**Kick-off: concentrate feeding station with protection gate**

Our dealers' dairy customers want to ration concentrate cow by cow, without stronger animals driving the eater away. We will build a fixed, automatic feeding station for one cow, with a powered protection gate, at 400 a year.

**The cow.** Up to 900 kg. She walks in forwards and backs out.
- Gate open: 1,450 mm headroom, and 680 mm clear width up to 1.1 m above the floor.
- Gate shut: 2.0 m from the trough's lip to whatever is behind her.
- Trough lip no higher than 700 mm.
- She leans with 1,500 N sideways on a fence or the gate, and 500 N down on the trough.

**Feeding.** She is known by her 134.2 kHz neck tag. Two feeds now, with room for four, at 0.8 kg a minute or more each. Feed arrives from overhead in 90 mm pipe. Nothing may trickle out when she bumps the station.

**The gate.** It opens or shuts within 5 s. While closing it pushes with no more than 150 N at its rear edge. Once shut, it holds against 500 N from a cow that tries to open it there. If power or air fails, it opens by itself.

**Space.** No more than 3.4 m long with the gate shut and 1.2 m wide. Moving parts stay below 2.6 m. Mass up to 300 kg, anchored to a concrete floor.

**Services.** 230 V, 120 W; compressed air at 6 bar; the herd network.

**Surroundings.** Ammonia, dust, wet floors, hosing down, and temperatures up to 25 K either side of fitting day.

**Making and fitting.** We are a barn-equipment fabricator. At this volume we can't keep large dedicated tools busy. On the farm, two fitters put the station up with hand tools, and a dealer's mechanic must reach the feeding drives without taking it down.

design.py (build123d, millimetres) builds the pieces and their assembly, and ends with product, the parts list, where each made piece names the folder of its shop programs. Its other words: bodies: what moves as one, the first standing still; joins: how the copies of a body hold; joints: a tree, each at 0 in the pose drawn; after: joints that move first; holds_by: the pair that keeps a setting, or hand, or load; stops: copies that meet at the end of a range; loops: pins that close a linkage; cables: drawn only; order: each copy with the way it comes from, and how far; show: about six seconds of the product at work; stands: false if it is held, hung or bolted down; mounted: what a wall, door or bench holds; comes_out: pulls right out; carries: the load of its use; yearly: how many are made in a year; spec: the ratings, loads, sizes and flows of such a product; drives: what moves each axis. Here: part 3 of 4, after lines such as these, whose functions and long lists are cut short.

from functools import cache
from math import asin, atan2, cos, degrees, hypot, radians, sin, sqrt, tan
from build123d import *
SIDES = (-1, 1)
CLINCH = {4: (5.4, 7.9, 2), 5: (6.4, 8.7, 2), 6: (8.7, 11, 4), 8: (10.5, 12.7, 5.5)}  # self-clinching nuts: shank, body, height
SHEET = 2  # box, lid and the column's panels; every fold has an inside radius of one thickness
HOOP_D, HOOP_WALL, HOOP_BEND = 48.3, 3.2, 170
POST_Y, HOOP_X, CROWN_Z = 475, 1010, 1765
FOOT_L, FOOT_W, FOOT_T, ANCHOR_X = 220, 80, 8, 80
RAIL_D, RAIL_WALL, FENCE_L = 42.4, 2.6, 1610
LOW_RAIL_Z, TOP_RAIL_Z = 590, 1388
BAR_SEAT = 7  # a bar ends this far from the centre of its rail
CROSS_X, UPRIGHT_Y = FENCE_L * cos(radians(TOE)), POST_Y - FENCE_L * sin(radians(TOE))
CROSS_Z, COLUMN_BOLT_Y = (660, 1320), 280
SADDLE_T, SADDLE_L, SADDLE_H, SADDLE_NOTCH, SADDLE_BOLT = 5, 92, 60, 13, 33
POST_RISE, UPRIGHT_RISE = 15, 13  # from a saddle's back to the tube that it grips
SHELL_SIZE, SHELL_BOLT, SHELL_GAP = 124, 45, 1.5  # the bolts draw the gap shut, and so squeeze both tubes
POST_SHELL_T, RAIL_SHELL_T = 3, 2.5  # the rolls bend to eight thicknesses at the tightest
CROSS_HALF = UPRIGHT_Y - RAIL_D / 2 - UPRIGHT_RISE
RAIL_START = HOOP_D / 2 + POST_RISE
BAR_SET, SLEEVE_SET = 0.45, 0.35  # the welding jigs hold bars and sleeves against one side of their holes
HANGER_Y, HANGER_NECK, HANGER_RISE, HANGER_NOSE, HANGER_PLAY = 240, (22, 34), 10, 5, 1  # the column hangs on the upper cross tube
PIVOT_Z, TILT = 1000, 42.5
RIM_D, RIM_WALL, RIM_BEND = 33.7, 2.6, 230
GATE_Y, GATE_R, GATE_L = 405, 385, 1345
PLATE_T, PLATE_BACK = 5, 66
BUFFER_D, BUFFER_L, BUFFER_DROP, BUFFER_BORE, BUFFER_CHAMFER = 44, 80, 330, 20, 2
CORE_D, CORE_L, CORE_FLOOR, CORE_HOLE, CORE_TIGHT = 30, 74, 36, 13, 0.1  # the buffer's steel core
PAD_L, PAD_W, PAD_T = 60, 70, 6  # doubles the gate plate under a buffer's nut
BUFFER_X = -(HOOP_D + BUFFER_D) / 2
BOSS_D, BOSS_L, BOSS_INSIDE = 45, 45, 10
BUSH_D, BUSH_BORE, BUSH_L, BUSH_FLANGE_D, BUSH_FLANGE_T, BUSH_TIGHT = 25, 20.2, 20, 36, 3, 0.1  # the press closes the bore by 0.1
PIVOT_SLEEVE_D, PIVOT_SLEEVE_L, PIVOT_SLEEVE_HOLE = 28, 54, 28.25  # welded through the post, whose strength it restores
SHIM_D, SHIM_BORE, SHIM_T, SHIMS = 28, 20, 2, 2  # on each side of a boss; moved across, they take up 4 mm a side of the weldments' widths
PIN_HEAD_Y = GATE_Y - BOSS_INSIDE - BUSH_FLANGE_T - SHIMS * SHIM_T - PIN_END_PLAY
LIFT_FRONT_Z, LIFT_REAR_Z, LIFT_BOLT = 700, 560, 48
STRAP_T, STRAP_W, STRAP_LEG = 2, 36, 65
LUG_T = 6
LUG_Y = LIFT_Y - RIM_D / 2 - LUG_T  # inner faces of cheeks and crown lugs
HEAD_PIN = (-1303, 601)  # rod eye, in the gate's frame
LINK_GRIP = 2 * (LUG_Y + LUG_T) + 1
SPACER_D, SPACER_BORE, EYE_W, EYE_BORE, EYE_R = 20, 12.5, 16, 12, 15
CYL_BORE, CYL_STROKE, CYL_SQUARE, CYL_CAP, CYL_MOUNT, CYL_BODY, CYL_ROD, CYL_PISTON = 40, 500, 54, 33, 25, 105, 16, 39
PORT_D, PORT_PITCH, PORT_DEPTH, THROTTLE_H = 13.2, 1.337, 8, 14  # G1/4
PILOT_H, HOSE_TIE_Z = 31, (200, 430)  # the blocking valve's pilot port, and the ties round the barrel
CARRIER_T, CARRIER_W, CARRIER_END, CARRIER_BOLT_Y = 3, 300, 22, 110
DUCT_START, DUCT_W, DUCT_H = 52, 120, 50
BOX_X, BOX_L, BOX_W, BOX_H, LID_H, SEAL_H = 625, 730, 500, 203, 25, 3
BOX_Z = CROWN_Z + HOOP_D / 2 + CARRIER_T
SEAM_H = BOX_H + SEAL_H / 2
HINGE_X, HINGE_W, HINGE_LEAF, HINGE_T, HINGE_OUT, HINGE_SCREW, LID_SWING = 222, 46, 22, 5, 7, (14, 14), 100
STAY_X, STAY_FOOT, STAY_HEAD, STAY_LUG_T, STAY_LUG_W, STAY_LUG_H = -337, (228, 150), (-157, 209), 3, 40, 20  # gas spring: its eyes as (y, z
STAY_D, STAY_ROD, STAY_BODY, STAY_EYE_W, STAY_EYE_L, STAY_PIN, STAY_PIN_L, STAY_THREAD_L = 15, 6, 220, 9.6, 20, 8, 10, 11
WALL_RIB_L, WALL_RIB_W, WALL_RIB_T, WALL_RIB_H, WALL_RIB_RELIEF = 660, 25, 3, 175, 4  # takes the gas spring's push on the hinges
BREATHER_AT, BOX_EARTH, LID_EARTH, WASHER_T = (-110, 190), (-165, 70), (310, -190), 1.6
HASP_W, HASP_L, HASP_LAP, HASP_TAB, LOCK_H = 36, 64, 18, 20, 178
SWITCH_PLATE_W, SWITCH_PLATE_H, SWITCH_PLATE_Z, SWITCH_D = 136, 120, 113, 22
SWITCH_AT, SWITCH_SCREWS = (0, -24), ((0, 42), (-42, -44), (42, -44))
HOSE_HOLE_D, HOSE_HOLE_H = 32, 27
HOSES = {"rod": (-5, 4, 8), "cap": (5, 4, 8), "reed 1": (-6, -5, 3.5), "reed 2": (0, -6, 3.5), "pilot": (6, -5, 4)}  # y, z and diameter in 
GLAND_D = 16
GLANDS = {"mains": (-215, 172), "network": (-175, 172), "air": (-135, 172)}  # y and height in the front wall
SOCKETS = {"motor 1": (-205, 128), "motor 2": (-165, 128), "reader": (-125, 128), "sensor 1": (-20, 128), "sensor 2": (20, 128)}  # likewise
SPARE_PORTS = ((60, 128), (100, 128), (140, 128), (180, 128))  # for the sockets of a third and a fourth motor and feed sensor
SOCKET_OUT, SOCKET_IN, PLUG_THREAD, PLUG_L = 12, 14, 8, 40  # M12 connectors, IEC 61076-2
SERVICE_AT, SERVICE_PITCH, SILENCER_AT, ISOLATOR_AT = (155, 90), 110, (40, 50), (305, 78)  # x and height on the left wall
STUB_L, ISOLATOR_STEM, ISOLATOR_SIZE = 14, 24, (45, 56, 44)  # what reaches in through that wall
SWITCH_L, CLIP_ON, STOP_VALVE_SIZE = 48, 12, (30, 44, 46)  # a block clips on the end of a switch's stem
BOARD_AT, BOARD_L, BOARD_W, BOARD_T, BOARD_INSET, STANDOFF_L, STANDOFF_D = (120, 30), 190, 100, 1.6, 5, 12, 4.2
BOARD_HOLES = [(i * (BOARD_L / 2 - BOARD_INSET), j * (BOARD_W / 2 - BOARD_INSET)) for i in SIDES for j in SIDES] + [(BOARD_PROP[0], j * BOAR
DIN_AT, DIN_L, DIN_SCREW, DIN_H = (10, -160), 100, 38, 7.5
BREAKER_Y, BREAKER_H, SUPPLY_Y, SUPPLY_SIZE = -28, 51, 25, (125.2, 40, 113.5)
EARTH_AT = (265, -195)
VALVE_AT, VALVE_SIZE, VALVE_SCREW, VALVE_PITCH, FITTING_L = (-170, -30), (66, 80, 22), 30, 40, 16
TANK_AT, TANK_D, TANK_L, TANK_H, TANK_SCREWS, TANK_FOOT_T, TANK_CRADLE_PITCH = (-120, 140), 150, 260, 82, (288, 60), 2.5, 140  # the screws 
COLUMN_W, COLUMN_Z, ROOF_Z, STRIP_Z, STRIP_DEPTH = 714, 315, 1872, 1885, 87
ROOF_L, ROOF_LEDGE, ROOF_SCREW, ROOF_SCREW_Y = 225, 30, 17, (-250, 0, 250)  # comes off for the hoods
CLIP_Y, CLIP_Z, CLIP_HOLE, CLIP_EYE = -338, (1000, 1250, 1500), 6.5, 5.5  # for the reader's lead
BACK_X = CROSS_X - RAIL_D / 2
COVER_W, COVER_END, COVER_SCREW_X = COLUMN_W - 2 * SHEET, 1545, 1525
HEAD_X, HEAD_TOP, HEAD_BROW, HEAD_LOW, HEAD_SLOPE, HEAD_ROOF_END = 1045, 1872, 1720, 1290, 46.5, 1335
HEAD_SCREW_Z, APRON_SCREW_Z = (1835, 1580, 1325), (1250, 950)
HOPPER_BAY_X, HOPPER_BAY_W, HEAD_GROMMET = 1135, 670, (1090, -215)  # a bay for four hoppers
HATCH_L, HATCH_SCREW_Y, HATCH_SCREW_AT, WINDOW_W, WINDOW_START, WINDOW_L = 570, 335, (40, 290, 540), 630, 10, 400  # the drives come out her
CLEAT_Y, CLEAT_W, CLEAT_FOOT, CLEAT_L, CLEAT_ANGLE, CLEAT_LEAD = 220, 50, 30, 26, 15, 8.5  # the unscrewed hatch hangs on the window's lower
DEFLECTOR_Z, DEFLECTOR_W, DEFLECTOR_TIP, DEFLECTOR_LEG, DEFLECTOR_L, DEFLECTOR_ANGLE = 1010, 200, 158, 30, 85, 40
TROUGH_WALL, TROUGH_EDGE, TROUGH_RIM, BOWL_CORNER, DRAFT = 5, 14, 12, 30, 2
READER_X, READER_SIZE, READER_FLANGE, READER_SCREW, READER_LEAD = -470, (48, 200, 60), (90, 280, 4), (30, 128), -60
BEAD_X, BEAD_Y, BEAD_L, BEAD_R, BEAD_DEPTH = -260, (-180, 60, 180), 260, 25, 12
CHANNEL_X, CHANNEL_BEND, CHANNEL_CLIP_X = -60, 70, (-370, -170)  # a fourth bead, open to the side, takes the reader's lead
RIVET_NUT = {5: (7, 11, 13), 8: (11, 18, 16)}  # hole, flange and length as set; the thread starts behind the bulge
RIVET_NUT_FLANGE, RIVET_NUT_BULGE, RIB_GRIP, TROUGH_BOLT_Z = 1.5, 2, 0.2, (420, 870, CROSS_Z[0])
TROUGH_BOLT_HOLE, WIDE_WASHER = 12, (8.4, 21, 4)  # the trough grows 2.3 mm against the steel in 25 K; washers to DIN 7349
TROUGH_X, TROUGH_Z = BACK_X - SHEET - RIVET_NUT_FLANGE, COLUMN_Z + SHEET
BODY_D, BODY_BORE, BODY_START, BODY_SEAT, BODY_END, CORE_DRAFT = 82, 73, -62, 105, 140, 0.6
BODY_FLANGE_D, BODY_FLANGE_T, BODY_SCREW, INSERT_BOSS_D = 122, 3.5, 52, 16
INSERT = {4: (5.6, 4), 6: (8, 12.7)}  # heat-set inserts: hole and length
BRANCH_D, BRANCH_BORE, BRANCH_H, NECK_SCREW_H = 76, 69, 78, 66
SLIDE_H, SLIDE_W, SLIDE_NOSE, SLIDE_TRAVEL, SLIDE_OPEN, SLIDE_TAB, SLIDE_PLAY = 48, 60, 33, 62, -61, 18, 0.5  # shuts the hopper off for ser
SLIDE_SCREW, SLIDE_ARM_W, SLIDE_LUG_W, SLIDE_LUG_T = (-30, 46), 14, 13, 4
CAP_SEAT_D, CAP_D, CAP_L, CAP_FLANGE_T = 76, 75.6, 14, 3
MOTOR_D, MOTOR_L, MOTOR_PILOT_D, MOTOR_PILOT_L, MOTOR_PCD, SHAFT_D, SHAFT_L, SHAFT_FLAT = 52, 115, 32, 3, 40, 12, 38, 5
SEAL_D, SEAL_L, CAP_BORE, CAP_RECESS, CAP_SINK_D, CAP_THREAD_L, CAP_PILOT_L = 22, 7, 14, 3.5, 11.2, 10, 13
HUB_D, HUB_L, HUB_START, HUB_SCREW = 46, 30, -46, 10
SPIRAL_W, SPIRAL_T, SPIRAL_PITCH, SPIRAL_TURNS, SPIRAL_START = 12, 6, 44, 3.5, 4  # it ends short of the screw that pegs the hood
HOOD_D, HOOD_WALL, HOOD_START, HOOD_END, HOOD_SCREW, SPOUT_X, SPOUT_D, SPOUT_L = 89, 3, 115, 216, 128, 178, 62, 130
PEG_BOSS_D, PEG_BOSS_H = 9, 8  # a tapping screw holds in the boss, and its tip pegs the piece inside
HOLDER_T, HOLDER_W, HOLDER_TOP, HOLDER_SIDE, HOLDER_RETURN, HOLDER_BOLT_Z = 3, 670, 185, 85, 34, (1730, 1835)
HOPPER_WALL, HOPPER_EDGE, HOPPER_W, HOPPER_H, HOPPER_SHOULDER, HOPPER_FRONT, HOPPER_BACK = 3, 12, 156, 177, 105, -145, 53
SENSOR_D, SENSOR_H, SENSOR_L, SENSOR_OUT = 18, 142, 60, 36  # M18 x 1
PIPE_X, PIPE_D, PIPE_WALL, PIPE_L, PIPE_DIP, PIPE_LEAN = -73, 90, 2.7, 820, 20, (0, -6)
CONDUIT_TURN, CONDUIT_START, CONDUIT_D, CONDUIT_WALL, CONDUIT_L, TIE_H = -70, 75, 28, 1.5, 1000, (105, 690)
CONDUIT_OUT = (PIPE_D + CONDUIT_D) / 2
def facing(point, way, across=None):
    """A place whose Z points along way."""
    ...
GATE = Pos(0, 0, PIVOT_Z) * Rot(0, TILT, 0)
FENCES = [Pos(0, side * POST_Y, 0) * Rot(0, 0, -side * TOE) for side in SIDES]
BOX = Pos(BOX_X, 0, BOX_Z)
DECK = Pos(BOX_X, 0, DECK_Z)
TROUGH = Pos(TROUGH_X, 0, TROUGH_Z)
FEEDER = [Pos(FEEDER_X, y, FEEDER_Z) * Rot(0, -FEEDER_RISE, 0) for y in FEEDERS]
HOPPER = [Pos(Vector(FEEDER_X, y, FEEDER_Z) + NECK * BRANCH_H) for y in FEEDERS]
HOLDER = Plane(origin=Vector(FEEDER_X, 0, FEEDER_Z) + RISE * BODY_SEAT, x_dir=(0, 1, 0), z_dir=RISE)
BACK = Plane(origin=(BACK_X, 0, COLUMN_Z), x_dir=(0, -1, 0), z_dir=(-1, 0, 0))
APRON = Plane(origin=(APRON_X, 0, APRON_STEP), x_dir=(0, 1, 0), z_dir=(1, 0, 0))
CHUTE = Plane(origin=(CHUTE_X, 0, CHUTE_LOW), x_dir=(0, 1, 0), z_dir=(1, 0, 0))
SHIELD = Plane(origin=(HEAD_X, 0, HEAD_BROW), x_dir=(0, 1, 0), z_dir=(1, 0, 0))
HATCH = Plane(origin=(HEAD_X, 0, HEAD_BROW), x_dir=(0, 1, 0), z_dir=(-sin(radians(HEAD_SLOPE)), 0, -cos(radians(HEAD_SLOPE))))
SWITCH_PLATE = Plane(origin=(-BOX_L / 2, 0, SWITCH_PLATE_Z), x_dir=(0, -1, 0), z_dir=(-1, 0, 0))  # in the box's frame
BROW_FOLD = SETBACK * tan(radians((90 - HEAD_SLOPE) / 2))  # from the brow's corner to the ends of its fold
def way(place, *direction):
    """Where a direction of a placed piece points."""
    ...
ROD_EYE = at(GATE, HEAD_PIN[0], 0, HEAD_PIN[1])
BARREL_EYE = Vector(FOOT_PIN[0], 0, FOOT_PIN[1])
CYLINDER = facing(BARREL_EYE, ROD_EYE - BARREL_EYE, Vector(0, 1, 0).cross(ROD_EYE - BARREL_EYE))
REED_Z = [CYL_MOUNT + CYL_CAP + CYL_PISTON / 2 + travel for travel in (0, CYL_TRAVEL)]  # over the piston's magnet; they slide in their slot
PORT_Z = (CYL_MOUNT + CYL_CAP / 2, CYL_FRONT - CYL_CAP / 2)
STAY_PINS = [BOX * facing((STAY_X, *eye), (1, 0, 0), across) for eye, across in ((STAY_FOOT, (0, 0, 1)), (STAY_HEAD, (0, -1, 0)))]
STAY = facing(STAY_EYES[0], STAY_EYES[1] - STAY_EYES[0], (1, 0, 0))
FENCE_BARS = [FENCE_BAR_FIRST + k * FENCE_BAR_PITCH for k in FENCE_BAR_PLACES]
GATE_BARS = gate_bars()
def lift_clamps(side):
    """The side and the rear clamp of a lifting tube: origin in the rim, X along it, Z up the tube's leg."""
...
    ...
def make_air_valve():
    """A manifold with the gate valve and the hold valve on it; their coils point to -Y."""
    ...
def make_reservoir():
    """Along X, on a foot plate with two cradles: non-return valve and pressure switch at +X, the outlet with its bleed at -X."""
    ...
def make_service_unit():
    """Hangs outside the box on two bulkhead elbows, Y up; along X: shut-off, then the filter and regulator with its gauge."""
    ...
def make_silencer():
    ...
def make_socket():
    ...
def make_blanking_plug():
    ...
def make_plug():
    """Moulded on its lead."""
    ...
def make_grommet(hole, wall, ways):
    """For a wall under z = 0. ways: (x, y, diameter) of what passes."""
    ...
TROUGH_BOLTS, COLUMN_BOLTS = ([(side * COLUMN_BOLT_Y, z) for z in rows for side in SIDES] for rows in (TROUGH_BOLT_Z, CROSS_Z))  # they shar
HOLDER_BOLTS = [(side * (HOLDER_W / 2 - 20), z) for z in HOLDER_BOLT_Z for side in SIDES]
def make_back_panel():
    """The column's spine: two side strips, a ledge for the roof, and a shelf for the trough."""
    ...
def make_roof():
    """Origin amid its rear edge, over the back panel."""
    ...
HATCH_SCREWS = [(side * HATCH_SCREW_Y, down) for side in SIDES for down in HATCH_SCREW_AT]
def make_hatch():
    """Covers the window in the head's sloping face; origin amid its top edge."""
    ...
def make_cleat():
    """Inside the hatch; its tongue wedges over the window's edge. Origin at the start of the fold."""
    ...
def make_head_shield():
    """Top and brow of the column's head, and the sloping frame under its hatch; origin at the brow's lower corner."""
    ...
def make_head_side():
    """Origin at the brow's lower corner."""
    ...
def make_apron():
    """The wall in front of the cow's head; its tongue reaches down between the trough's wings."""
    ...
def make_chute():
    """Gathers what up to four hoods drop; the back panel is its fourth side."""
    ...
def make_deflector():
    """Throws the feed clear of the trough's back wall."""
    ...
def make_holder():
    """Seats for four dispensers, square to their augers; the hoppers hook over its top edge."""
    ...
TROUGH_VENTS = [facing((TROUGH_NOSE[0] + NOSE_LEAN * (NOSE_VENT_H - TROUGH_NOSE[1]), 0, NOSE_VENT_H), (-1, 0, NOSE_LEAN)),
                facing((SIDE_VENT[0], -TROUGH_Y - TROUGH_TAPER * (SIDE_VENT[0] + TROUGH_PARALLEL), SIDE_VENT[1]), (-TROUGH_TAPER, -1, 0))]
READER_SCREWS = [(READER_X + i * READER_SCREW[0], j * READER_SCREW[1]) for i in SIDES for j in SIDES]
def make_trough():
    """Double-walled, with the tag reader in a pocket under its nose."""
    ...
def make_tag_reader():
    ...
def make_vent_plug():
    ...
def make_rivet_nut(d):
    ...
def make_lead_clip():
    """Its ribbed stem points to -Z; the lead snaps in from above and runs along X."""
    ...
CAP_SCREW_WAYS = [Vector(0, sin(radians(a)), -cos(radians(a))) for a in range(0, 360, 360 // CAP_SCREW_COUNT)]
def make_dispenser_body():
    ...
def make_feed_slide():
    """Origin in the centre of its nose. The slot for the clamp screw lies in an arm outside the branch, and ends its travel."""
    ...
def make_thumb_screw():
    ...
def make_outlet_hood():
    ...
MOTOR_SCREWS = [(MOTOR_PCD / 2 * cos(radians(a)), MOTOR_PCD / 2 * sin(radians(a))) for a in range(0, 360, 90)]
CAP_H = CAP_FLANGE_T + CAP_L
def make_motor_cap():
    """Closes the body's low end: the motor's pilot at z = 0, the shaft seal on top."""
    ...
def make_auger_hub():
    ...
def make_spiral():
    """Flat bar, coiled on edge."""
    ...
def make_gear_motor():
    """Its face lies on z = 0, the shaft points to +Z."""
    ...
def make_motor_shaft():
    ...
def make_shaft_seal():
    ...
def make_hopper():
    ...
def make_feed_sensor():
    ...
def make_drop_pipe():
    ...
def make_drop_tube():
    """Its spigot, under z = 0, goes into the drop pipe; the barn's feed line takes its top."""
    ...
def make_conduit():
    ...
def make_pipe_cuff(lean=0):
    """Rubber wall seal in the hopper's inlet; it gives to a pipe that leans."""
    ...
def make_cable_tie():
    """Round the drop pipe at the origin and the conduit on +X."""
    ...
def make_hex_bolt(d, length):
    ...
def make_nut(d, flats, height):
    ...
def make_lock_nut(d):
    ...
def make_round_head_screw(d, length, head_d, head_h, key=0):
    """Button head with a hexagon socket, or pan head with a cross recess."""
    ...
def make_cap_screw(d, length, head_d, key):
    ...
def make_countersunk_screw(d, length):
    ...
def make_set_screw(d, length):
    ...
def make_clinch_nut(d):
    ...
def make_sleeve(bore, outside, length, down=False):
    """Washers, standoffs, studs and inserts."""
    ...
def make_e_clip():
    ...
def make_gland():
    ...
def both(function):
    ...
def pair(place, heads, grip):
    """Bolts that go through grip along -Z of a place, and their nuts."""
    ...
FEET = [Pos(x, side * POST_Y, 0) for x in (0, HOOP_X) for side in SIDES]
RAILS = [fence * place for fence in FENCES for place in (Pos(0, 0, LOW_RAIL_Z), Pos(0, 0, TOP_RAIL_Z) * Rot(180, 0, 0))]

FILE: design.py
# Tee clamps: a saddle welded to the tube's end, a loose one behind the post, two bolts
POST_TEES = [fence * facing((RAIL_START, 0, z), (-1, 0, 0), (0, 1, 0)) for fence in FENCES for z in (LOW_RAIL_Z, TOP_RAIL_Z)]
UPRIGHT_TEES = [facing((CROSS_X, side * CROSS_HALF, z), (0, side, 0), (1, 0, 0)) for z in CROSS_Z for side in SIDES]
TEES = [(tee, HOOP_D + 2 * POST_RISE) for tee in POST_TEES] + [(tee, RAIL_D + 2 * UPRIGHT_RISE) for tee in UPRIGHT_TEES]
LOOSE_SADDLES = [tee * Pos(0, 0, grip) * Rot(180, 0, 0) for tee, grip in TEES]
TEE_BOLTS = [tee * Pos(end * SADDLE_BOLT, 0, 0) * Rot(180, 0, 0) * Rot(0, 0, 30) for tee, _ in TEES for end in SIDES]
TEE_NUTS = [tee * Pos(end * SADDLE_BOLT, 0, grip) for tee, grip in TEES for end in SIDES]

# Cross clamps: one shell round the front post, one round the rail, four bolts
CROSSINGS = [facing((HOOP_X, side * POST_Y, z), way(fence, 0, -side, 0), way(fence, 1, 0, 0)) for side, fence in zip(SIDES, FENCES) for z in (LOW_RAIL_Z, TOP_RAIL_Z)]
RAIL_SHELLS = [crossing * Pos(0, 0, (HOOP_D + RAIL_D) / 2) * Rot(180, 0, 90) for crossing in CROSSINGS]
SHELL_CORNERS = [crossing * Pos(i * SHELL_BOLT, j * SHELL_BOLT, HOOP_D / 2) for crossing in CROSSINGS for i in SIDES for j in SIDES]
SHELL_BOLTS = [corner * Pos(0, 0, SHELL_GAP / 2 + RAIL_SHELL_T) for corner in SHELL_CORNERS]
SHELL_NUTS = [corner * Pos(0, 0, -SHELL_GAP / 2 - POST_SHELL_T) * Rot(180, 0, 0) for corner in SHELL_CORNERS]

CROWN_BOLTS, CROWN_NUTS = pair(Pos(0, 0, BOX_Z), [(x, side * CARRIER_BOLT_Y, 0) for x in (0, HOOP_X) for side in SIDES], CARRIER_T + HOOP_D)
DECK_BOLTS, DECK_BOLT_NUTS = pair(BOX * Pos(0, 0, 2 * SHEET), [(*spot, 0) for spot in BOX_BOLTS], 2 * SHEET + CARRIER_T)

GATE_SIDES = both(lambda side: GATE * facing((0, side * GATE_Y, 0), (0, side, 0), (1, 0, 0)))  # Z outward
BUSHES = [place * bush for place in GATE_SIDES for bush in (Pos(0, 0, -BOSS_INSIDE) * Rot(180, 0, 0), Pos(0, 0, BOSS_L - BOSS_INSIDE))]
BUFFERS = both(lambda side: GATE * facing((BUFFER_X, side * (GATE_Y + PLATE_T / 2), -BUFFER_DROP), (0, side, 0), (1, 0, 0)))
PINS = both(lambda side: facing((0, side * PIN_HEAD_Y, PIVOT_Z), (0, side, 0), (1, 0, 0)))
SHIM_PLACES = [bush * Pos(0, 0, BUSH_FLANGE_T + k * SHIM_T) for bush in BUSHES for k in range(SHIMS)]
PIVOT_BOLTS, PIVOT_NUTS = pair(facing((HOOP_D / 2, 0, PIVOT_Z), (1, 0, 0), (0, 1, 0)), [(side * POST_Y, 0, 0) for side in SIDES], HOOP_D)
STRAPS = [GATE * clamp for side in SIDES for clamp in lift_clamps(side)]
STRAP_SIDES = [1, -1, -1, -1]  # the heads face the cow
STRAP_BOLTS = [strap * facing((0, side * (RIM_D / 2 + STRAP_T), LIFT_BOLT), (0, side, 0)) for strap, side in zip(STRAPS, STRAP_SIDES)]
STRAP_NUTS = [bolt * Pos(0, 0, -RIM_D - 2 * STRAP_T) * Rot(180, 0, 0) for bolt in STRAP_BOLTS]
LINKS = [facing(eye, (0, 1, 0), (1, 0, 0)) for eye in (BARREL_EYE, ROD_EYE)]
THROTTLES = [CYLINDER * facing((CYL_SQUARE / 2, 0, z), (1, 0, 0), (0, 0, toward)) for z, toward in zip(PORT_Z, (1, -1))]

LID = BOX * Pos(0, 0, BOX_H + SEAL_H + LID_H) * Rot(180, 0, 0)
HINGES = [BOX * Pos(side * HINGE_X, -BOX_W / 2 - HINGE_OUT, SEAM_H) for side in SIDES]
LOCK = BOX * facing((0, BOX_W / 2, LOCK_H), (0, 1, 0), (-1, 0, 0))
PANEL = BOX * SWITCH_PLATE.location
HINGE_FACES = [BOX * facing((x, -BOX_W / 2, SEAM_H + up * HINGE_SCREW[1]), (0, -1, 0)) for up in SIDES for x in HINGE_SCREWS]
SMALL_FACES = [(face, HINGE_T) for face in HINGE_FACES] + [(PANEL * Pos(*spot), SHEET) for spot in SWITCH_SCREWS]
GLAND_FACES = {name: BOX * facing((BOX_L / 2, y, z), (1, 0, 0)) for name, (y, z) in GLANDS.items()}
SOCKET_FACES = {name: BOX * facing((BOX_L / 2, y, z), (1, 0, 0)) for name, (y, z) in SOCKETS.items()}
SPARE_FACES = [BOX * facing((BOX_L / 2, y, z), (1, 0, 0)) for y, z in SPARE_PORTS]
SERVICE, ISOLATOR, *STUB_FACES = (BOX * facing((x, BOX_W / 2, z), (0, 1, 0), (-1, 0, 0)) for x, z in (SERVICE_AT, ISOLATOR_AT, *STUBS.values()))
ISOLATOR_BLOCK, STOP_VALVE = ISOLATOR * Pos(0, 0, -ISOLATOR_STEM), PANEL * Pos(*SWITCH_AT, SHEET - SWITCH_L)
INSIDE = Pos(0, 0, -SHEET) * Rot(180, 0, 0)  # from a wall's outer face to its inner one
BREATHER = BOX * facing((*BREATHER_AT, 0), (0, 0, -1))
EARTHS = [DECK * Pos(*EARTH_AT), BOX * facing((BOX_L / 2 - SHEET, *BOX_EARTH), (-1, 0, 0)), LID * Pos(LID_EARTH[0], -LID_EARTH[1], SHEET)]  # deck, box and lid
FEET_T = {"rail": 1, "tank": TANK_FOOT_T}  # what a short deck screw holds down
BOARD = DECK * Pos(*BOARD_AT, STANDOFF_L - SHEET)

COVER_FACES = [facing((COVER_SCREW_X, side * COLUMN_W / 2, z), (0, side, 0)) for zs in (HEAD_SCREW_Z, APRON_SCREW_Z) for side in SIDES for z in zs]
HATCH_FACES = [HATCH.location * Pos(*spot, SHEET) for spot in HATCH_SCREWS]
ROOF_FACES = [Pos(BACK_X - ROOF_SCREW, y, ROOF_Z + SHEET) for y in ROOF_SCREW_Y]
HOLDER_FACES = [facing((BACK_X, y, z), (1, 0, 0)) for y, z in HOLDER_BOLTS]
CLEATS = both(lambda side: HATCH.location * Pos(side * CLEAT_Y, BROW_FOLD + WINDOW_START + WINDOW_L - CLEAT_LEAD) * Rot(0, 180, 0))
BOLT_FACES = [facing((x, y, z), (1, 0, 0)) for x, spots in ((BACK_X, TROUGH_BOLTS[:4]), (BACK_X + RAIL_D, COLUMN_BOLTS)) for y, z in spots]
BOLT_HEADS = [face * Pos(0, 0, WIDE_WASHER[2]) for face in BOLT_FACES]
LEAD_CLIPS = [TROUGH * facing((x, READER_LEAD, BEAD_DEPTH - 0.2), (0, 0, -1), (1, 0, 0)) for x in CHANNEL_CLIP_X] + [facing((BACK_X - SHEET, CLIP_Y, z), (-1, 0, 0), (0, 0, 1)) for z in CLIP_Z]
SLIDE_SEATS = [feeder * Pos(*SLIDE_SCREW, SLIDE_H) for feeder in FEEDER]
MOTORS = [feeder * facing((BODY_START - CAP_FLANGE_T, 0, 0), (1, 0, 0), (0, -1, 0)) for feeder in FEEDER]  # -Y, the shaft's flat, points up
HUBS = [motor * Pos(0, 0, HUB_START - BODY_START + CAP_FLANGE_T) for motor in MOTORS]
SEATS = [feeder * facing((BODY_SEAT, 0, side * BODY_SCREW), (1, 0, 0)) for feeder in FEEDER for side in SIDES]
CAP_SCREWS = [feeder * facing(out * BODY_D / 2 + (BODY_START + CAP_L / 2, 0, 0), out) for feeder in FEEDER for out in CAP_SCREW_WAYS]
NECK_SCREWS = [feeder * facing((0, side * (BRANCH_D / 2 + PEG_BOSS_H), NECK_SCREW_H), (0, side, 0)) for feeder, side in zip(FEEDER, SIDES)]
HOOD_SCREWS = [feeder * facing((HOOD_SCREW, side * (HOOD_D / 2 + PEG_BOSS_H), 0), (0, side, 0)) for feeder, side in zip(FEEDER, SIDES)]
READER_FACES = [TROUGH * facing((x, y, 0), (0, 0, -1)) for x, y in READER_SCREWS]
SENSORS = [hopper * facing((HOPPER_FRONT, 0, SENSOR_H), (-1, 0, 0)) for hopper in HOPPER]
PIPES = [hopper * Pos(PIPE_X, 0, HOPPER_H) * Rot(0, lean, 0) * Pos(0, 0, -PIPE_DIP) for hopper, lean in zip(HOPPER, PIPE_LEAN)]
CONDUIT_SIDE = PIPES[0] * Rot(0, 0, CONDUIT_TURN)
CONDUIT = CONDUIT_SIDE * Pos(CONDUIT_OUT, 0, CONDUIT_START)


if __name__ == "__main__":
    foot, crown_lug, rail, upright, fence_bar, cross_tube = make_foot(), make_crown_lug(), make_fence_rail(), make_fence_upright(), make_fence_bar(), make_cross_tube()
    post_saddle, upright_saddle, post_shell, rail_shell = make_post_saddle(), make_upright_saddle(), make_post_shell(), make_rail_shell()
    rim, bow, gate_bar, gate_plate, boss, bush = make_gate_rim(), make_gate_bow(), make_gate_bar(), make_gate_plate(), make_pivot_boss(), make_pivot_bush()
    pivot_pin, buffer, cheek, strap, link_pin, spacer, clip = make_pivot_pin(), make_buffer(), make_cheek(), make_rim_strap(), make_link_pin(), make_eye_spacer(), make_e_clip()
    reed, box_leaf, lid_leaf, gland = make_reed_switch(), make_hinge_box_leaf(), make_hinge_lid_leaf(), make_gland()
    head_side, body, hood, cap, hub, spiral, hopper = make_head_side(), make_dispenser_body(), make_outlet_hood(), make_motor_cap(), make_auger_hub(), make_spiral(), make_hopper()
    motor, shaft, seal, sensor, pipe, rivet_nut = make_gear_motor(), make_motor_shaft(), make_shaft_seal(), make_feed_sensor(), make_drop_pipe(), make_rivet_nut(8)
    bolt_20, bolt_25, bolt_50, bolt_55, bolt_60, bolt_65, bolt_80, bolt_90 = (make_hex_bolt(8, length) for length in (20, 25, 50, 55, 60, 65, 80, 90))
    crown_sleeve, cross_sleeve, stay_lug, stay_screw, nut_6 = make_crown_sleeve(), make_cross_sleeve(), make_stay_lug(), make_shoulder_screw(), make_lock_nut(6)
    stud, washer, wide_washer, shim = make_sleeve(0, 6, 20), make_sleeve(6.4, 12, WASHER_T), make_sleeve(*WIDE_WASHER), make_sleeve(SHIM_BORE, SHIM_D, SHIM_T)
    pivot_sleeve, core, pad, hanger, cleat, slide, thumb_screw = make_pivot_sleeve(), make_buffer_core(), make_buffer_pad(), make_hanger(), make_cleat(), make_feed_slide(), make_thumb_screw()

    socket, lead_plug, lead_clip, hose_tie, vent_plug, drop_tube, switch_nut = make_socket(), make_plug(), make_lead_clip(), make_hose_tie(), make_vent_plug(), make_drop_tube(), make_nut(SWITCH_D, 28, 6)
    nut_8, nut_12, buffer_screw = make_lock_nut(8), make_lock_nut(12), make_cap_screw(12, 65, 18, 10)
    button_5, button_6 = make_round_head_screw(5, 12, 9.5, 2.75, 3), make_round_head_screw(6, 12, 10.5, 3.3, 4)
    pan_3, pan_4, long_pan_4, tapping = make_round_head_screw(3, 6, 5.6, 2.4), make_round_head_screw(4, 8, 8, 3.1), make_round_head_screw(4, 30, 8, 3.1), make_round_head_screw(4.2, 16, 8, 3.5)
    cap_screw, reader_screw, reader_nut = make_round_head_screw(4, 12, 7.6, 2.2, 2.5), make_round_head_screw(5, 20, 9.5, 2.75, 3), make_rivet_nut(5)
    clinch_4, clinch_5, clinch_6 = make_clinch_nut(4), make_clinch_nut(5), make_clinch_nut(6)
    standoff, motor_screw, set_screw = make_sleeve(3, STANDOFF_D, STANDOFF_L), make_countersunk_screw(5, 25), make_set_screw(6, 16)
    insert_4, insert_6 = (make_sleeve(d, *INSERT[d], down=True) for d in (4, 6))
    gland_nut, sensor_nut, clinch_8, tie = make_nut(GLAND_D, 19, 5), make_nut(SENSOR_D, 24, 4), make_clinch_nut(8), make_cable_tie()
    blanking_plug = make_blanking_plug()
    assembly = Compound(children=[
        Pos(0, 0, FOOT_T) * make_rear_hoop(),  # Rear hoop-1
        Pos(HOOP_X, 0, FOOT_T) * make_front_hoop(),  # Front hoop-1
        *[place * foot for place in FEET],  # Foot
        *[facing((0, side * (POST_Y - PIVOT_SLEEVE_L / 2), PIVOT_Z), (0, side, 0), (1, 0, 0)) * pivot_sleeve for side in SIDES],  # Pivot sleeve
        *[facing((0, y, CROWN_Z), (0, -1, 0), (1, 0, 0)) * crown_lug for y in (-LUG_Y, LUG_Y + LUG_T)],  # Crown lug
        *[place * rail for place in RAILS],  # Fence rail
        *[fence * Pos(FENCE_L, 0, LOW_RAIL_Z) * upright for fence in FENCES],  # Fence upright
        *[fence * Pos(x + BAR_SET, 0, LOW_RAIL_Z + BAR_SEAT) * fence_bar for fence in FENCES for x in FENCE_BARS],  # Fence bar
        *[Pos(CROSS_X, 0, z) * cross_tube for z in CROSS_Z],  # Cross tube
        *[facing((BACK_X, y, z), (1, 0, 0)) * cross_sleeve for y, z in COLUMN_BOLTS],  # Cross sleeve
        *[facing((CROSS_X, side * HANGER_Y + LUG_T / 2, CROSS_Z[1]), (0, -1, 0), (1, 0, 0)) * hanger for side in SIDES],  # Hanger
        *[place * post_saddle for place in POST_TEES + LOOSE_SADDLES[:4]],  # Post saddle
        *[place * upright_saddle for place in UPRIGHT_TEES + LOOSE_SADDLES[4:]],  # Upright saddle
        *[place * bolt_90 for place in TEE_BOLTS[:8]],  # Post bolt
        *[place * bolt_80 for place in TEE_BOLTS[8:]],  # Upright bolt
        *[place * nut_8 for place in TEE_NUTS],  # Saddle nut
        *[place * post_shell for place in CROSSINGS],  # Post shell
        *[place * rail_shell for place in RAIL_SHELLS],  # Rail shell
        *[place * bolt_20 for place in SHELL_BOLTS],  # Shell bolt
        *[place * nut_8 for place in SHELL_NUTS],  # Shell nut
        Pos(0, 0, BOX_Z - CARRIER_T) * make_carrier(),  # Carrier-1
        Pos(DUCT_START, 0, BOX_Z + DUCT_H) * Rot(180, 0, 0) * make_hose_duct(),  # Hose duct-1
        *[place * Pos(0, 0, -CARRIER_T - HOOP_D) * crown_sleeve for place in CROWN_BOLTS],  # Crown sleeve
        *[place * bolt_65 for place in CROWN_BOLTS],  # Crown bolt
        *[place * bolt_60 for place in PIVOT_BOLTS],  # Pivot bolt
        *[place * nut_8 for place in CROWN_NUTS + PIVOT_NUTS],  # Hoop nut
        *[GATE * place * rim for place in (Pos(0, 0, -GATE_R) * Rot(180, 0, 0), Pos(0, 0, GATE_R))],  # Gate rim
        *[GATE * Pos(0, side * GATE_Y, 0) * bow for side in SIDES],  # Gate bow
        *[GATE * Pos(bar.X + BAR_SET, bar.Y, BAR_SEAT - GATE_R) * gate_bar for bar in GATE_BARS],  # Gate bar
        *[place * Pos(0, 0, -PLATE_T / 2) * gate_plate for place in GATE_SIDES],  # Gate plate
        *[place * Pos(0, 0, -BOSS_INSIDE) * boss for place in GATE_SIDES],  # Pivot boss
        *[place * bush for place in BUSHES],  # Pivot bush
        *[place * pivot_pin for place in PINS],  # Pivot pin
        *[place * shim for place in SHIM_PLACES],  # Pivot shim
        *[place * buffer for place in BUFFERS],  # Buffer
        *[place * core for place in BUFFERS],  # Buffer core
        *[place * Pos(0, 0, -PLATE_T - PAD_T) * pad for place in BUFFERS],  # Buffer pad
        *[place * Pos(0, 0, CORE_FLOOR) * buffer_screw for place in BUFFERS],  # Buffer screw
        *[place * Pos(0, 0, -PLATE_T - PAD_T) * Rot(180, 0, 0) * nut_12 for place in BUFFERS],  # Buffer nut
        GATE * make_right_lifting_tube(),  # Right lifting tube-1
        GATE * make_left_lifting_tube(),  # Left lifting tube-1
        *[GATE * facing((HEAD_PIN[0], y, HEAD_PIN[1]), (0, -1, 0), (1, 0, 0)) * cheek for y in (-LUG_Y, LUG_Y + LUG_T)],  # Cheek
        GATE * BRIDGE * make_bridge(),  # Bridge-1
        *[place * strap for place in STRAPS],  # Rim strap
        *[place * bolt_50 for place in STRAP_BOLTS],  # Strap bolt
        *[place * nut_8 for place in STRAP_NUTS],  # Strap nut
        *[link * Pos(0, 0, -LUG_Y - LUG_T) * link_pin for link in LINKS],  # Link pin
        *[link * Pos(0, 0, z) * spacer for link in LINKS for z in (0.25 - LUG_Y, EYE_W / 2 + 0.25)],  # Eye spacer
        *[link * Pos(0, 0, LINK_GRIP - LUG_Y - LUG_T + 0.025) * Rot(0, 0, -90) * clip for link in LINKS],  # Link clip
        CYLINDER * make_cylinder_barrel(),  # Cylinder barrel-1
        CYLINDER * make_cylinder_caps(),  # Cylinder caps-1
        CYLINDER * make_cylinder_rod(),  # Cylinder rod-1
        THROTTLES[0] * make_throttle(),  # Throttle-1
        THROTTLES[1] * make_blocking_valve(),  # Blocking valve-1
        *[CYLINDER * Pos(0, 0, z) * hose_tie for z in HOSE_TIE_Z],  # Hose tie
        *[CYLINDER * Pos(0, CYL_SQUARE / 2 - 5.5, z) * reed for z in REED_Z],  # Reed switch
        BOX * make_box(),  # Box-1
        BOX * Pos(SHEET - BOX_L / 2, SHEET - BOX_W / 2, WALL_RIB_H) * make_wall_rib(),  # Wall rib-1
        BOX * Pos(0, 0, BOX_H) * make_lid_seal(),  # Lid seal-1
        LID * make_lid(),  # Lid-1
        LOCK * make_hasp(),  # Hasp-1
        LOCK * Pos(0, 0, SHEET) * button_6,  # Lid screw-1
        *[place * box_leaf for place in HINGES],  # Hinge box leaf
        *[place * lid_leaf for place in HINGES],  # Hinge lid leaf
        PANEL * make_switch_plate(),  # Switch plate-1
        PANEL * Pos(*SWITCH_AT, SHEET) * make_stop_switch(),  # Stop switch-1
        STOP_VALVE * make_stop_valve(),  # Stop valve-1
        ISOLATOR * make_isolator_handle(),  # Isolator handle-1
        ISOLATOR_BLOCK * make_isolator(),  # Isolator-1
        *[place * switch_nut for place in (PANEL * Pos(*SWITCH_AT) * Rot(180, 0, 0), ISOLATOR * INSIDE)],  # Switch nut
        *[face * Pos(0, 0, t) * button_5 for face, t in SMALL_FACES],  # Box screw
        *[face * INSIDE * clinch_5 for face, _ in SMALL_FACES],  # Box clinch nut
        *[place * gland for place in GLAND_FACES.values()],  # Gland
        *[SOCKET_FACES[f"motor {k}"] * socket for k in (1, 2)],  # Motor socket
        SOCKET_FACES["reader"] * socket,  # Reader socket-1
        *[SOCKET_FACES[f"sensor {k}"] * socket for k in (1, 2)],  # Sensor socket
        *[SOCKET_FACES[f"motor {k}"] * Pos(0, 0, SOCKET_OUT) * lead_plug for k in (1, 2)],  # Motor plug
        SOCKET_FACES["reader"] * Pos(0, 0, SOCKET_OUT) * lead_plug,  # Reader plug-1
        *[SOCKET_FACES[f"sensor {k}"] * Pos(0, 0, SOCKET_OUT) * lead_plug for k in (1, 2)],  # Sensor plug
        *[place * blanking_plug for place in SPARE_FACES],  # Blanking plug
        SERVICE * make_service_unit(),  # Service unit-1
        STUB_FACES[2] * make_silencer(),  # Silencer-1
        *[place * INSIDE * gland_nut for place in (BREATHER, *GLAND_FACES.values(), *SOCKET_FACES.values(), *SPARE_FACES, *STUB_FACES)],  # Gland nut
        BREATHER * make_breather(),  # Breather-1
        BOX * facing((-BOX_L / 2, 0, HOSE_HOLE_H), (-1, 0, 0), (0, -1, 0)) * make_grommet(HOSE_HOLE_D, SHEET, [(-y, z, d) for y, z, d in HOSES.values()]),  # Hose seal-1
        Pos(*HEAD_GROMMET, HEAD_TOP) * make_grommet(HOSE_HOLE_D, SHEET, [(0, 0, HOSE_HOLE_D - 6)]),  # Head grommet-1
        *[place * lead_clip for place in LEAD_CLIPS],  # Lead clip
        *[pin * Pos(0, 0, -STAY_LUG_T) * stay_lug for pin in STAY_PINS],  # Stay lug
        *[pin * stay_screw for pin in STAY_PINS],  # Stay screw
        *[pin * Pos(0, 0, -STAY_LUG_T) * Rot(180, 0, 0) * nut_6 for pin in STAY_PINS],  # Stay nut
        STAY * make_stay_rod(),  # Stay rod-1
        STAY * make_stay_tube(),  # Stay tube-1
        DECK * make_deck(),  # Deck-1
        *[place * bolt_20 for place in DECK_BOLTS],  # Deck bolt
        *[place * nut_8 for place in DECK_BOLT_NUTS],  # Deck nut
        *[DECK * Pos(*spot) * INSIDE * clinch_4 for spots in DECK_NUTS.values() for spot in spots],  # Deck clinch nut
        *[DECK * Pos(*spot, t) * pan_4 for name, t in FEET_T.items() for spot in DECK_NUTS[name]],  # Deck screw
        *[DECK * Pos(*spot, VALVE_SIZE[2]) * long_pan_4 for spot in DECK_NUTS["valve"]],  # Valve screw
        *[DECK * Pos(*spot, -SHEET) * standoff for spot in STANDOFFS],  # Standoff
        BOARD * make_controller_board(),  # Controller board-1
        *[BOARD * Pos(*spot, BOARD_T) * pan_3 for spot in BOARD_HOLES],  # Board screw
        *[place * Pos(0, 0, -SHEET) * stud for place in EARTHS],  # Earth stud
        *[place * washer for place in EARTHS],  # Earth washer
        *[place * Pos(0, 0, WASHER_T) * nut_6 for place in EARTHS],  # Earth nut
        DECK * Pos(*DIN_AT) * make_mounting_rail(),  # Mounting rail-1
        DECK * Pos(*DIN_AT) * Pos(0, SUPPLY_Y) * make_power_supply(),  # Power supply-1
        DECK * Pos(*DIN_AT) * Pos(0, BREAKER_Y) * make_circuit_breaker(),  # Circuit breaker-1
        DECK * Pos(*VALVE_AT) * make_air_valve(),  # Air valve-1
        DECK * Pos(*TANK_AT) * make_reservoir(),  # Reservoir-1
        BACK.location * make_back_panel(),  # Back panel-1
        CHUTE.location * make_chute(),  # Chute-1
        facing((BACK_X - SHEET, 0, DEFLECTOR_Z), (-1, 0, 0), (0, -1, 0)) * make_deflector(),  # Deflector-1
        SHIELD.location * make_head_shield(),  # Head shield-1
        *[facing((HEAD_X, y, HEAD_BROW), (0, -1, 0), (1, 0, 0)) * head_side for y in (SHEET - COVER_W / 2, COVER_W / 2)],  # Head side
        APRON.location * make_apron(),  # Apron-1
        HOLDER.location * make_holder(),  # Holder-1
        HATCH.location * make_hatch(),  # Hatch-1
        *[place * cleat for place in CLEATS],  # Cleat
        Pos(BACK_X, 0, ROOF_Z) * make_roof(),  # Roof-1
        *[place * button_6 for place in COVER_FACES + HOLDER_FACES + [seat * Pos(0, 0, HOLDER_T) for seat in SEATS]],  # Column screw, thread lock
        *[place * button_6 for place in HATCH_FACES + ROOF_FACES],  # Service screw, thread lock
        *[place * Pos(0, 0, -SHEET - t) * Rot(180, 0, 0) * clinch_6 for places, t in ((COVER_FACES, SHEET), (HOLDER_FACES, HOLDER_T), (HATCH_FACES + ROOF_FACES, SHEET)) for place in places],  # Column clinch nut
        LOCK * INSIDE * clinch_6,  # Lock nut-1
        TROUGH * make_trough(),  # Trough-1
        *[facing((TROUGH_X, y, z), (1, 0, 0)) * rivet_nut for y, z in TROUGH_BOLTS],  # Rivet nut
        *[place * wide_washer for place in BOLT_FACES],  # Wide washer
        *[place * bolt_25 for place in BOLT_HEADS[:4]],  # Trough bolt, thread lock
        *[place * bolt_65 for place in BOLT_HEADS[4:6]],  # Low column bolt, thread lock
        *[place * bolt_55 for place in BOLT_HEADS[6:]],  # High column bolt, thread lock
        *[facing((BACK_X - SHEET, y, z), (-1, 0, 0)) * clinch_8 for y, z in COLUMN_BOLTS[2:]],  # Spine clinch nut
        TROUGH * Pos(READER_X, 0, -RIVET_NUT_FLANGE) * make_tag_reader(),  # Tag reader-1
        *[place * reader_nut for place in READER_FACES],  # Reader nut
        *[place * Pos(0, 0, RIVET_NUT_FLANGE + READER_FLANGE[2]) * reader_screw for place in READER_FACES],  # Reader screw
        *[TROUGH * place * vent_plug for place in TROUGH_VENTS],  # Vent plug
        *[place * body for place in FEEDER],  # Dispenser body
        *[place * insert_6 for place in SEATS],  # Insert
        *[place * insert_4 for place in SLIDE_SEATS],  # Slide insert
        *[place * Pos(SLIDE_OPEN, 0, SLIDE_H) * slide for place in FEEDER],  # Feed slide
        *[place * Pos(0, 0, SHEET) * thumb_screw for place in SLIDE_SEATS],  # Thumb screw
        *[place * hood for place in FEEDER],  # Outlet hood
        *[place * cap for place in MOTORS],  # Motor cap
        *[place * motor for place in MOTORS],  # Gear motor
        *[place * shaft for place in MOTORS],  # Motor shaft
        *[place * Pos(0, 0, CAP_H - SEAL_L) * seal for place in MOTORS],  # Shaft seal
        *[place * Pos(*spot, CAP_H) * motor_screw for place in MOTORS for spot in MOTOR_SCREWS],  # Motor screw, thread lock
        *[place * hub for place in HUBS],  # Auger hub
        *[place * Pos(0, 0, SPIRAL_START) * spiral for place in HUBS],  # Auger spiral
        *[place * facing((0, -SHAFT_FLAT - 16, HUB_SCREW), (0, -1, 0)) * set_screw for place in HUBS],  # Hub screw, thread lock
        *[place * hopper for place in HOPPER],  # Hopper
        *[place * cap_screw for place in CAP_SCREWS],  # Cap screw, thread lock
        *[place * tapping for place in NECK_SCREWS + HOOD_SCREWS],  # Tapping screw
        *[place * Pos(0, 0, SENSOR_OUT - SENSOR_L) * sensor for place in SENSORS],  # Feed sensor
        *[place * nut * sensor_nut for place in SENSORS for nut in (Pos(0, 0, 0), Pos(0, 0, -HOPPER_WALL) * Rot(180, 0, 0))],  # Sensor nut
        *[place * pipe for place in PIPES],  # Drop pipe
        *[place * Pos(0, 0, PIPE_L) * drop_tube for place in PIPES],  # Drop tube
        HOPPER[0] * Pos(PIPE_X, 0, HOPPER_H) * make_pipe_cuff(PIPE_LEAN[0]),  # Right pipe cuff-1
        HOPPER[1] * Pos(PIPE_X, 0, HOPPER_H) * make_pipe_cuff(PIPE_LEAN[1]),  # Left pipe cuff-1
        CONDUIT * make_conduit(),  # Conduit-1
        *[CONDUIT_SIDE * Pos(0, 0, z) * tie for z in TIE_H],  # Cable tie
    ])


# ---------------------------------------------------------------- the product

def copies(name, first, last=None):
    """Copies 1 to first, or first to last."""
    return [f"{name}-{k}" for k in (range(first, last + 1) if last else range(1, first + 1))]


def xyz(vector):
    return [round(v, 4) for v in vector]


def put(names, toward=None, travel=None, path=None):
    step = {"put": [names] if isinstance(names, str) else names}
    if path:
        step["path"] = [xyz(move) for move in path]
    elif toward is not None:
        step.update({"from": xyz(toward), "travel": travel})
    return step


def each(name, first, places, travel, sign=1):
    """One step a copy, each along the Z of its place."""
    return [put(f"{name}-{first + k}", way(place, 0, 0, sign), travel) for k, place in enumerate(places)]


def made(material, finish, *names):
    return {name: {"folder": name.lower().replace(" ", "_"), "material": material, "finish": finish} for name in names}


def bought(what, finish, material, grams, *threads):
    return {"bought": what, "finish": finish, "material": material, "grams": grams, **({"threads": list(threads)} if threads else {})}


def thread(male, d, pitch, start, end):
    return {"male": male, "d": d, "pitch": pitch, "from": list(start), "to": list(end)}


def standard(what, finish="stainless steel"):
    return {"bought": what, "finish": finish}


RED, ZINC, STEEL, STAINLESS = "#a8141e paint", "zinc steel", "mild steel S235", "stainless steel 304"
AIR_CYLINDER = "air cylinder ISO 15552, double-acting, bore 40, stroke 500, cushioned, with swivel eye and rod eye"
GEAR_MOTOR = "planetary gear motor 52 mm, 24 V DC 20 W, 1:200, 5 N m at 20 rpm, hardened shaft on two ball bearings, with Hall encoder and suppression"
MOTOR_SCREW, HUB_SET_SCREW, CAP_SCREW, COLUMN_SCREW, SERVICE_SCREW = (f"{name} screw, thread lock" for name in ("Motor", "Hub", "Cap", "Column", "Service"))
TROUGH_BOLT, LOW_COLUMN_BOLT, HIGH_COLUMN_BOLT = (f"{name} bolt, thread lock" for name in ("Trough", "Low column", "High column"))
HINGE = "die-cast hinge 46 x 44, with stainless pin"
GAS_SPRING = "gas spring 15/6, 200 N, 530 long, with 8 mm eyes"
PORTS = [thread(False, PORT_D, PORT_PITCH, (CYL_SQUARE / 2, 0, z), (CYL_SQUARE / 2 - PORT_DEPTH - 3, 0, z)) for z in PORT_Z]
STUB_THREAD = thread(True, GLAND_D, 1.5, (0, 0, 0), (0, 0, -STUB_L))
CODES = {"Motor": "L-coded, 5 poles", "Reader": "B-coded, 4 poles", "Sensor": "A-coded, 3 poles"}

pieces = {
    **made("mild steel S355", ZINC, "Rear hoop", "Front hoop"),
    **made(STEEL, ZINC, "Foot", "Crown lug", "Fence rail", "Fence upright", "Fence bar", "Cross tube", "Post saddle", "Upright saddle",
           "Post shell", "Rail shell", "Carrier", "Hose duct", "Crown sleeve", "Cross sleeve", "Pivot sleeve", "Hanger", "Right lifting tube", "Left lifting tube", "Cheek", "Bridge", "Rim strap"),
    **made(STEEL, RED, "Gate rim", "Gate bow", "Gate bar", "Gate plate", "Pivot boss", "Buffer pad"),
    **made("steel DC01", RED, "Box", "Lid", "Hasp", "Stay lug", "Wall rib"),
    **made("alloy steel 42CrMo4", ZINC, "Link pin"),
    **made("galvanised steel DX51D", ZINC, "Deck"),
    **made(STAINLESS, "stainless steel", "Pivot pin", "Switch plate", "Back panel", "Chute", "Deflector", "Head shield", "Head side", "Hatch", "Roof", "Apron", "Holder", "Auger hub", "Auger spiral",
           "Buffer core", "Cleat", "Feed slide"),
    **made("acetal (POM)", "white plastic", "Pivot bush", "Buffer", "Eye spacer"),
    **made("aluminium 6061-T6", "aluminium", "Motor cap"),
    **made("HDPE", "#8f9092 plastic", "Trough"),
    **made("HDPE", "black plastic", "Hopper"),
    **made("PP", "black plastic", "Dispenser body", "Outlet hood"),
    **made("PVC", "white plastic", "Drop pipe", "Conduit"),
    **made("FR4", "green", "Controller board"),
    "Cylinder barrel": bought(AIR_CYLINDER, "aluminium", "aluminium", 1100),
    "Cylinder caps": bought(AIR_CYLINDER, "black paint", "aluminium", 800, *PORTS),
    "Cylinder rod": bought(AIR_CYLINDER, "stainless steel", STAINLESS, 1200),
    "Throttle": bought("one-way flow control elbow G1/4, for 8 mm tube", "black plastic", "PBT", 35, thread(True, PORT_D, PORT_PITCH, (0, 0, 0), (0, 0, -PORT_DEPTH))),
    "Blocking valve": bought("pilot-operated check valve G1/4 with one-way flow control and hand vent, for 8 mm tube", "black plastic", "brass", 110,
                             thread(True, PORT_D, PORT_PITCH, (0, 0, 0), (0, 0, -PORT_DEPTH))),
    "Hose tie": {**bought("cable tie 4.8 x 300", "black plastic", "PA6", 2), "flexible": True},
    "Pivot shim": bought("shim ring DIN 988 20 x 28 x 2", "stainless steel", STAINLESS, 5),
    "Reed switch": bought("cylinder reed switch 24 V, with slot clip", "black plastic", "PA6", 8),
    "Gear motor": bought(GEAR_MOTOR, "blackened steel", "steel", 1100, *(thread(False, 5, 0.8, (x, y, 0), (x, y, -10)) for x, y in MOTOR_SCREWS)),
    "Motor shaft": bought(GEAR_MOTOR, "stainless steel", "stainless steel 420", 50),
    "Shaft seal": bought("shaft seal 12 x 22 x 7 NBR", "black rubber", "rubber NBR", 4),
    "Feed sensor": bought("capacitive sensor M18 x 1, 24 V, PNP", "black plastic", "PBT", 30, thread(True, SENSOR_D, 1, (0, 0, 0), (0, 0, SENSOR_L))),
    "Sensor nut": bought("sensor lock nut M18 x 1", "black plastic", "PA6", 2, thread(False, SENSOR_D, 1, (0, 0, 0), (0, 0, 4))),
    "Tag reader": bought("RFID tag reader 134.2 kHz, 24 V 6 W, CAN, potted", "dark grey plastic", "PA6", 850),
    "Vent plug": bought("ribbed blanking plug 12 mm", "black plastic", "LDPE", 2),

    **{name: bought(f"ribbed rivet nut M{d} for plastics", "stainless steel", STAINLESS, grams, thread(False, d, pitch, (0, 0, -TROUGH_WALL - RIVET_NUT_BULGE), (0, 0, -RIVET_NUT[d][2])))
       for name, d, pitch, grams in (("Rivet nut", 8, 1.25, 8), ("Reader nut", 5, 0.8, 3))},
    **{name: bought(f"heat-set insert M{d}, {INSERT[d][1]} long, for a hole of {INSERT[d][0]} mm", "brass", "brass", grams, thread(False, d, pitch, (0, 0, 0), (0, 0, -INSERT[d][1])))
       for name, d, pitch, grams in (("Insert", 6, 1, 3), ("Slide insert", 4, 0.7, 0.4))},
    "Wide washer": bought("heavy washer DIN 7349 M8", "stainless steel", STAINLESS, 9),
    "Hinge box leaf": bought(HINGE, "black paint", "zinc", 40),
    "Hinge lid leaf": bought(HINGE, "black paint", "zinc", 35),
    "Lid seal": bought("self-adhesive sponge rubber edge profile, EPDM", "black rubber", "foam", 45),
    "Stay rod": bought(GAS_SPRING, "blackened steel", "steel", 80),
    "Stay tube": bought(GAS_SPRING, "black paint", "steel", 130),
    "Stay screw": bought("shoulder screw ISO 7379 8 x 10, M6", "stainless steel", STAINLESS, 11, thread(True, 6, 1, (0, 0, 0), (0, 0, -STAY_THREAD_L))),
    "Hose seal": bought("membrane entry for a 32 mm hole, pierced for five lines", "black rubber", "rubber EPDM", 7),
    "Head grommet": bought("open grommet for a 32 mm hole", "black rubber", "rubber EPDM", 4),
    "Lead clip": bought("push-in cable clip, for a 6.5 mm hole and 6 mm cable", "black plastic", "PA6", 1),
    "Breather": bought("membrane vent plug M16 x 1.5, IP66", "grey plastic", "PA6", 5, thread(True, GLAND_D, 1.5, (0, 0, 0), (0, 0, -8))),
    "Blanking plug": bought("blanking plug M16 x 1.5, with seal, IP68", "grey plastic", "PA6", 3, thread(True, GLAND_D, 1.5, (0, 0, 0), (0, 0, -8))),
    "Thumb screw": bought("knurled thumb screw DIN 464 M4 x 8", "stainless steel", STAINLESS, 8, thread(True, 4, 0.7, (0, 0, 0), (0, 0, -8))),
    "Stop switch": bought("stop switch 22 mm, latching, 24 V DC 10 A, IP65", "black plastic", "PA6", 45, thread(True, SWITCH_D, 1.5, (0, 0, 0), (0, 0, CLIP_ON - SWITCH_L))),
    "Stop valve": bought("3/2 dump valve G1/8, worked by a 22 mm switch, with fittings and clip", "black plastic", "aluminium", 120),
    "Isolator handle": bought("padlockable isolator handle 22 mm, IP65", "red plastic", "PA6", 45, thread(True, SWITCH_D, 1.5, (0, 0, 0), (0, 0, CLIP_ON - ISOLATOR_STEM))),
    "Isolator": bought("two-pole switch-disconnector 230 V 16 A, finger-safe, with clip", "light grey plastic", "PA6", 90),
    **{f"{name} socket": bought(f"panel socket M12, {code}, IP67, M16 x 1.5", "nickel", "brass", 20, STUB_THREAD, thread(False, 12, 1, (0, 0, SOCKET_OUT), (0, 0, SOCKET_OUT - PLUG_THREAD - 2)))
       for name, code in CODES.items()},
    **{f"{name} plug": bought(f"cable plug M12, {code}, IP67", "black plastic", "PA6", 15, thread(True, 12, 1, (0, 0, 0), (0, 0, -PLUG_THREAD))) for name, code in CODES.items()},
    "Switch nut": bought("panel nut M22 x 1.5", "black plastic", "PA6", 3, thread(False, SWITCH_D, 1.5, (0, 0, 0), (0, 0, 6))),
    "Gland nut": bought("gland lock nut M16 x 1.5", "grey plastic", "PA6", 2, thread(False, GLAND_D, 1.5, (0, 0, 0), (0, 0, 5))),
    "Power supply": bought("rail power supply 230 V to 24 V DC 5 A, 120 W, finger-safe, with rail clip", "aluminium", "aluminium", 600),
    "Mounting rail": bought("top-hat rail EN 60715 35 x 7.5, 100 long", ZINC, "steel", 36),
    "Circuit breaker": bought("residual-current circuit breaker 230 V, 6 A, 30 mA, finger-safe, with rail clip", "light grey plastic", "PA6", 200),
    "Air valve": bought("valve manifold G1/8: 5/2 and 3/2 solenoid valves with spring return, coils 24 V DC 3 W, supply restrictor, 0.8 bar back-pressure valve, ducted exhaust",
                        "aluminium", "aluminium", 650),
    "Service unit": bought("air service unit G1/4 on M16 bulkhead elbows: lockable shut-off, filter with guarded bowl and automatic drain, lockable regulator at 6 bar, gauge",
                           "dark grey plastic", "aluminium", 620, *(thread(True, GLAND_D, 1.5, (x, 0, 0), (x, 0, -STUB_L)) for x in (-SERVICE_PITCH / 2, SERVICE_PITCH / 2))),
    "Reservoir": bought("air reservoir 4 l, 16 bar, with non-return inlet valve, pressure switch 24 V at 5.5 bar, and bleed", "stainless steel", STAINLESS, 2600),
    "Silencer": bought("bulkhead silencer M16 x 1.5, for 8 mm tube", "grey plastic", "HDPE", 12, STUB_THREAD),
    "Drop tube": bought("clear ribbed drop tube, for 90 mm feed pipe", "clear", "PVC", 260),
    "Right pipe cuff": bought("rubber wall seal for 90 mm pipe", "black rubber", "rubber EPDM", 25),
    "Left pipe cuff": bought("rubber wall seal for 90 mm pipe, set askew", "black rubber", "rubber EPDM", 25),  # the same part, drawn as the leaning pipe bends it
    "Cable tie": {**bought("cable tie 7.6 x 450", "black plastic", "PA6", 4), "flexible": True},
    "Gland": standard("GLAND M16", "grey plastic"),
    **{f"{name} bolt": standard(f"ISO4017 M8x{length}", ZINC) for name, length in (("Post", 90), ("Upright", 80), ("Shell", 20), ("Crown", 65), ("Pivot", 60), ("Strap", 50), ("Deck", 20))},
    TROUGH_BOLT: standard("ISO4017 M8x25"), LOW_COLUMN_BOLT: standard("ISO4017 M8x65"), HIGH_COLUMN_BOLT: standard("ISO4017 M8x55"),
    **{f"{name} nut": standard("ISO7040 M8", ZINC) for name in ("Saddle", "Shell", "Hoop", "Strap", "Deck")},
    "Buffer screw": standard("ISO4762 M12x65"), "Buffer nut": standard("ISO7040 M12"), "Link clip": standard("DIN6799 9"),
    "Box screw": standard("ISO7380 M5x12"), "Lid screw": standard("ISO7380 M6x12"), COLUMN_SCREW: standard("ISO7380 M6x12"), SERVICE_SCREW: standard("ISO7380 M6x12"),
    "Deck screw": standard("ISO7045 M4x8"), "Valve screw": standard("ISO7045 M4x30"),
    "Board screw": standard("ISO7045 M3x6"), "Tapping screw": standard("TAPPING 4.2x16"), "Reader screw": standard("ISO7380 M5x20"),
    MOTOR_SCREW: standard("ISO10642 M5x25"), HUB_SET_SCREW: standard("ISO4026 M6x16"), CAP_SCREW: standard("ISO7380 M4x12"),
    "Box clinch nut": standard("CLINCH M5"), "Lock nut": standard("CLINCH M6"),
    "Column clinch nut": standard("CLINCH M6"),  # to be ordered in the hardened grade for stainless sheet, which has the same sizes
    "Spine clinch nut": bought("self-clinching nut M8, hardened for stainless sheet", "stainless steel", STAINLESS, 4, thread(False, 8, 1.25, (0, 0, -0.9), (0, 0, CLINCH[8][2]))),
    "Deck clinch nut": standard("CLINCH M4", ZINC),
    "Standoff": standard(f"STANDOFF M3x{STANDOFF_L}", ZINC),
    "Earth stud": standard("STUD M6x20", ZINC), "Earth washer": standard("ISO7089 M6", ZINC), "Earth nut": standard("ISO7040 M6", ZINC), "Stay nut": standard("ISO7040 M6"),
}

N_FENCE, N_GATE, N_FRONT = len(FENCE_BARS), len(GATE_BARS), len(GLANDS) + len(SOCKETS) + len(SPARE_PORTS)
LIFTING_TUBES, CUFFS = ["Right lifting tube-1", "Left lifting tube-1"], ["Right pipe cuff-1", "Left pipe cuff-1"]
gate_copies = [*copies("Gate rim", 2), *copies("Gate bow", 2), *copies("Gate bar", N_GATE), *copies("Gate plate", 2), *copies("Pivot boss", 2), *copies("Pivot bush", 4),
               *copies("Buffer", 2), *copies("Buffer core", 2), *copies("Buffer pad", 2), *copies("Buffer screw", 2), *copies("Buffer nut", 2), *LIFTING_TUBES, *copies("Cheek", 2), "Bridge-1",
               *copies("Rim strap", 4), *copies("Strap bolt", 4), *copies("Strap nut", 4), "Link pin-2", *copies("Eye spacer", 3, 4), "Link clip-2"]
cylinder_copies = ["Cylinder barrel-1", "Cylinder caps-1"]

# Welds are MIG on mild steel and TIG on stainless; the deflector and the cleats are spot welded. The switch plate is bedded on sealant.
# Pivot bolts are cross pins, kept by their lock nuts: they don't clamp the posts that they pass.
# Strap bolts are drawn up to 4 N m, and clamp both legs of their strap on the lifting tube.
# Post and upright bolts are drawn up to 10 N m, and clamp both saddles of a tee on their tube.
joins = [[f"Foot-{k + 1}", ("Rear hoop-1", "Front hoop-1")[k // 2], "weld"] for k in range(4)]
joins += [["Hose duct-1", "Carrier-1", "weld"], ["Hasp-1", "Lid-1", "weld"], ["Chute-1", "Back panel-1", "weld"], ["Deflector-1", "Back panel-1", "weld"], ["Lid seal-1", "Box-1", "glue"]]
joins += [["Switch plate-1", "Box-1", "glue"], ["Stay lug-1", "Box-1", "weld"], ["Stay lug-2", "Lid-1", "weld"], ["Wall rib-1", "Box-1", "weld"]]
joins += [["Hose seal-1", "Box-1", "snap"], ["Head grommet-1", "Head shield-1", "snap"], ["Stop valve-1", "Stop switch-1", "clamp"], ["Isolator-1", "Isolator handle-1", "clamp"]]
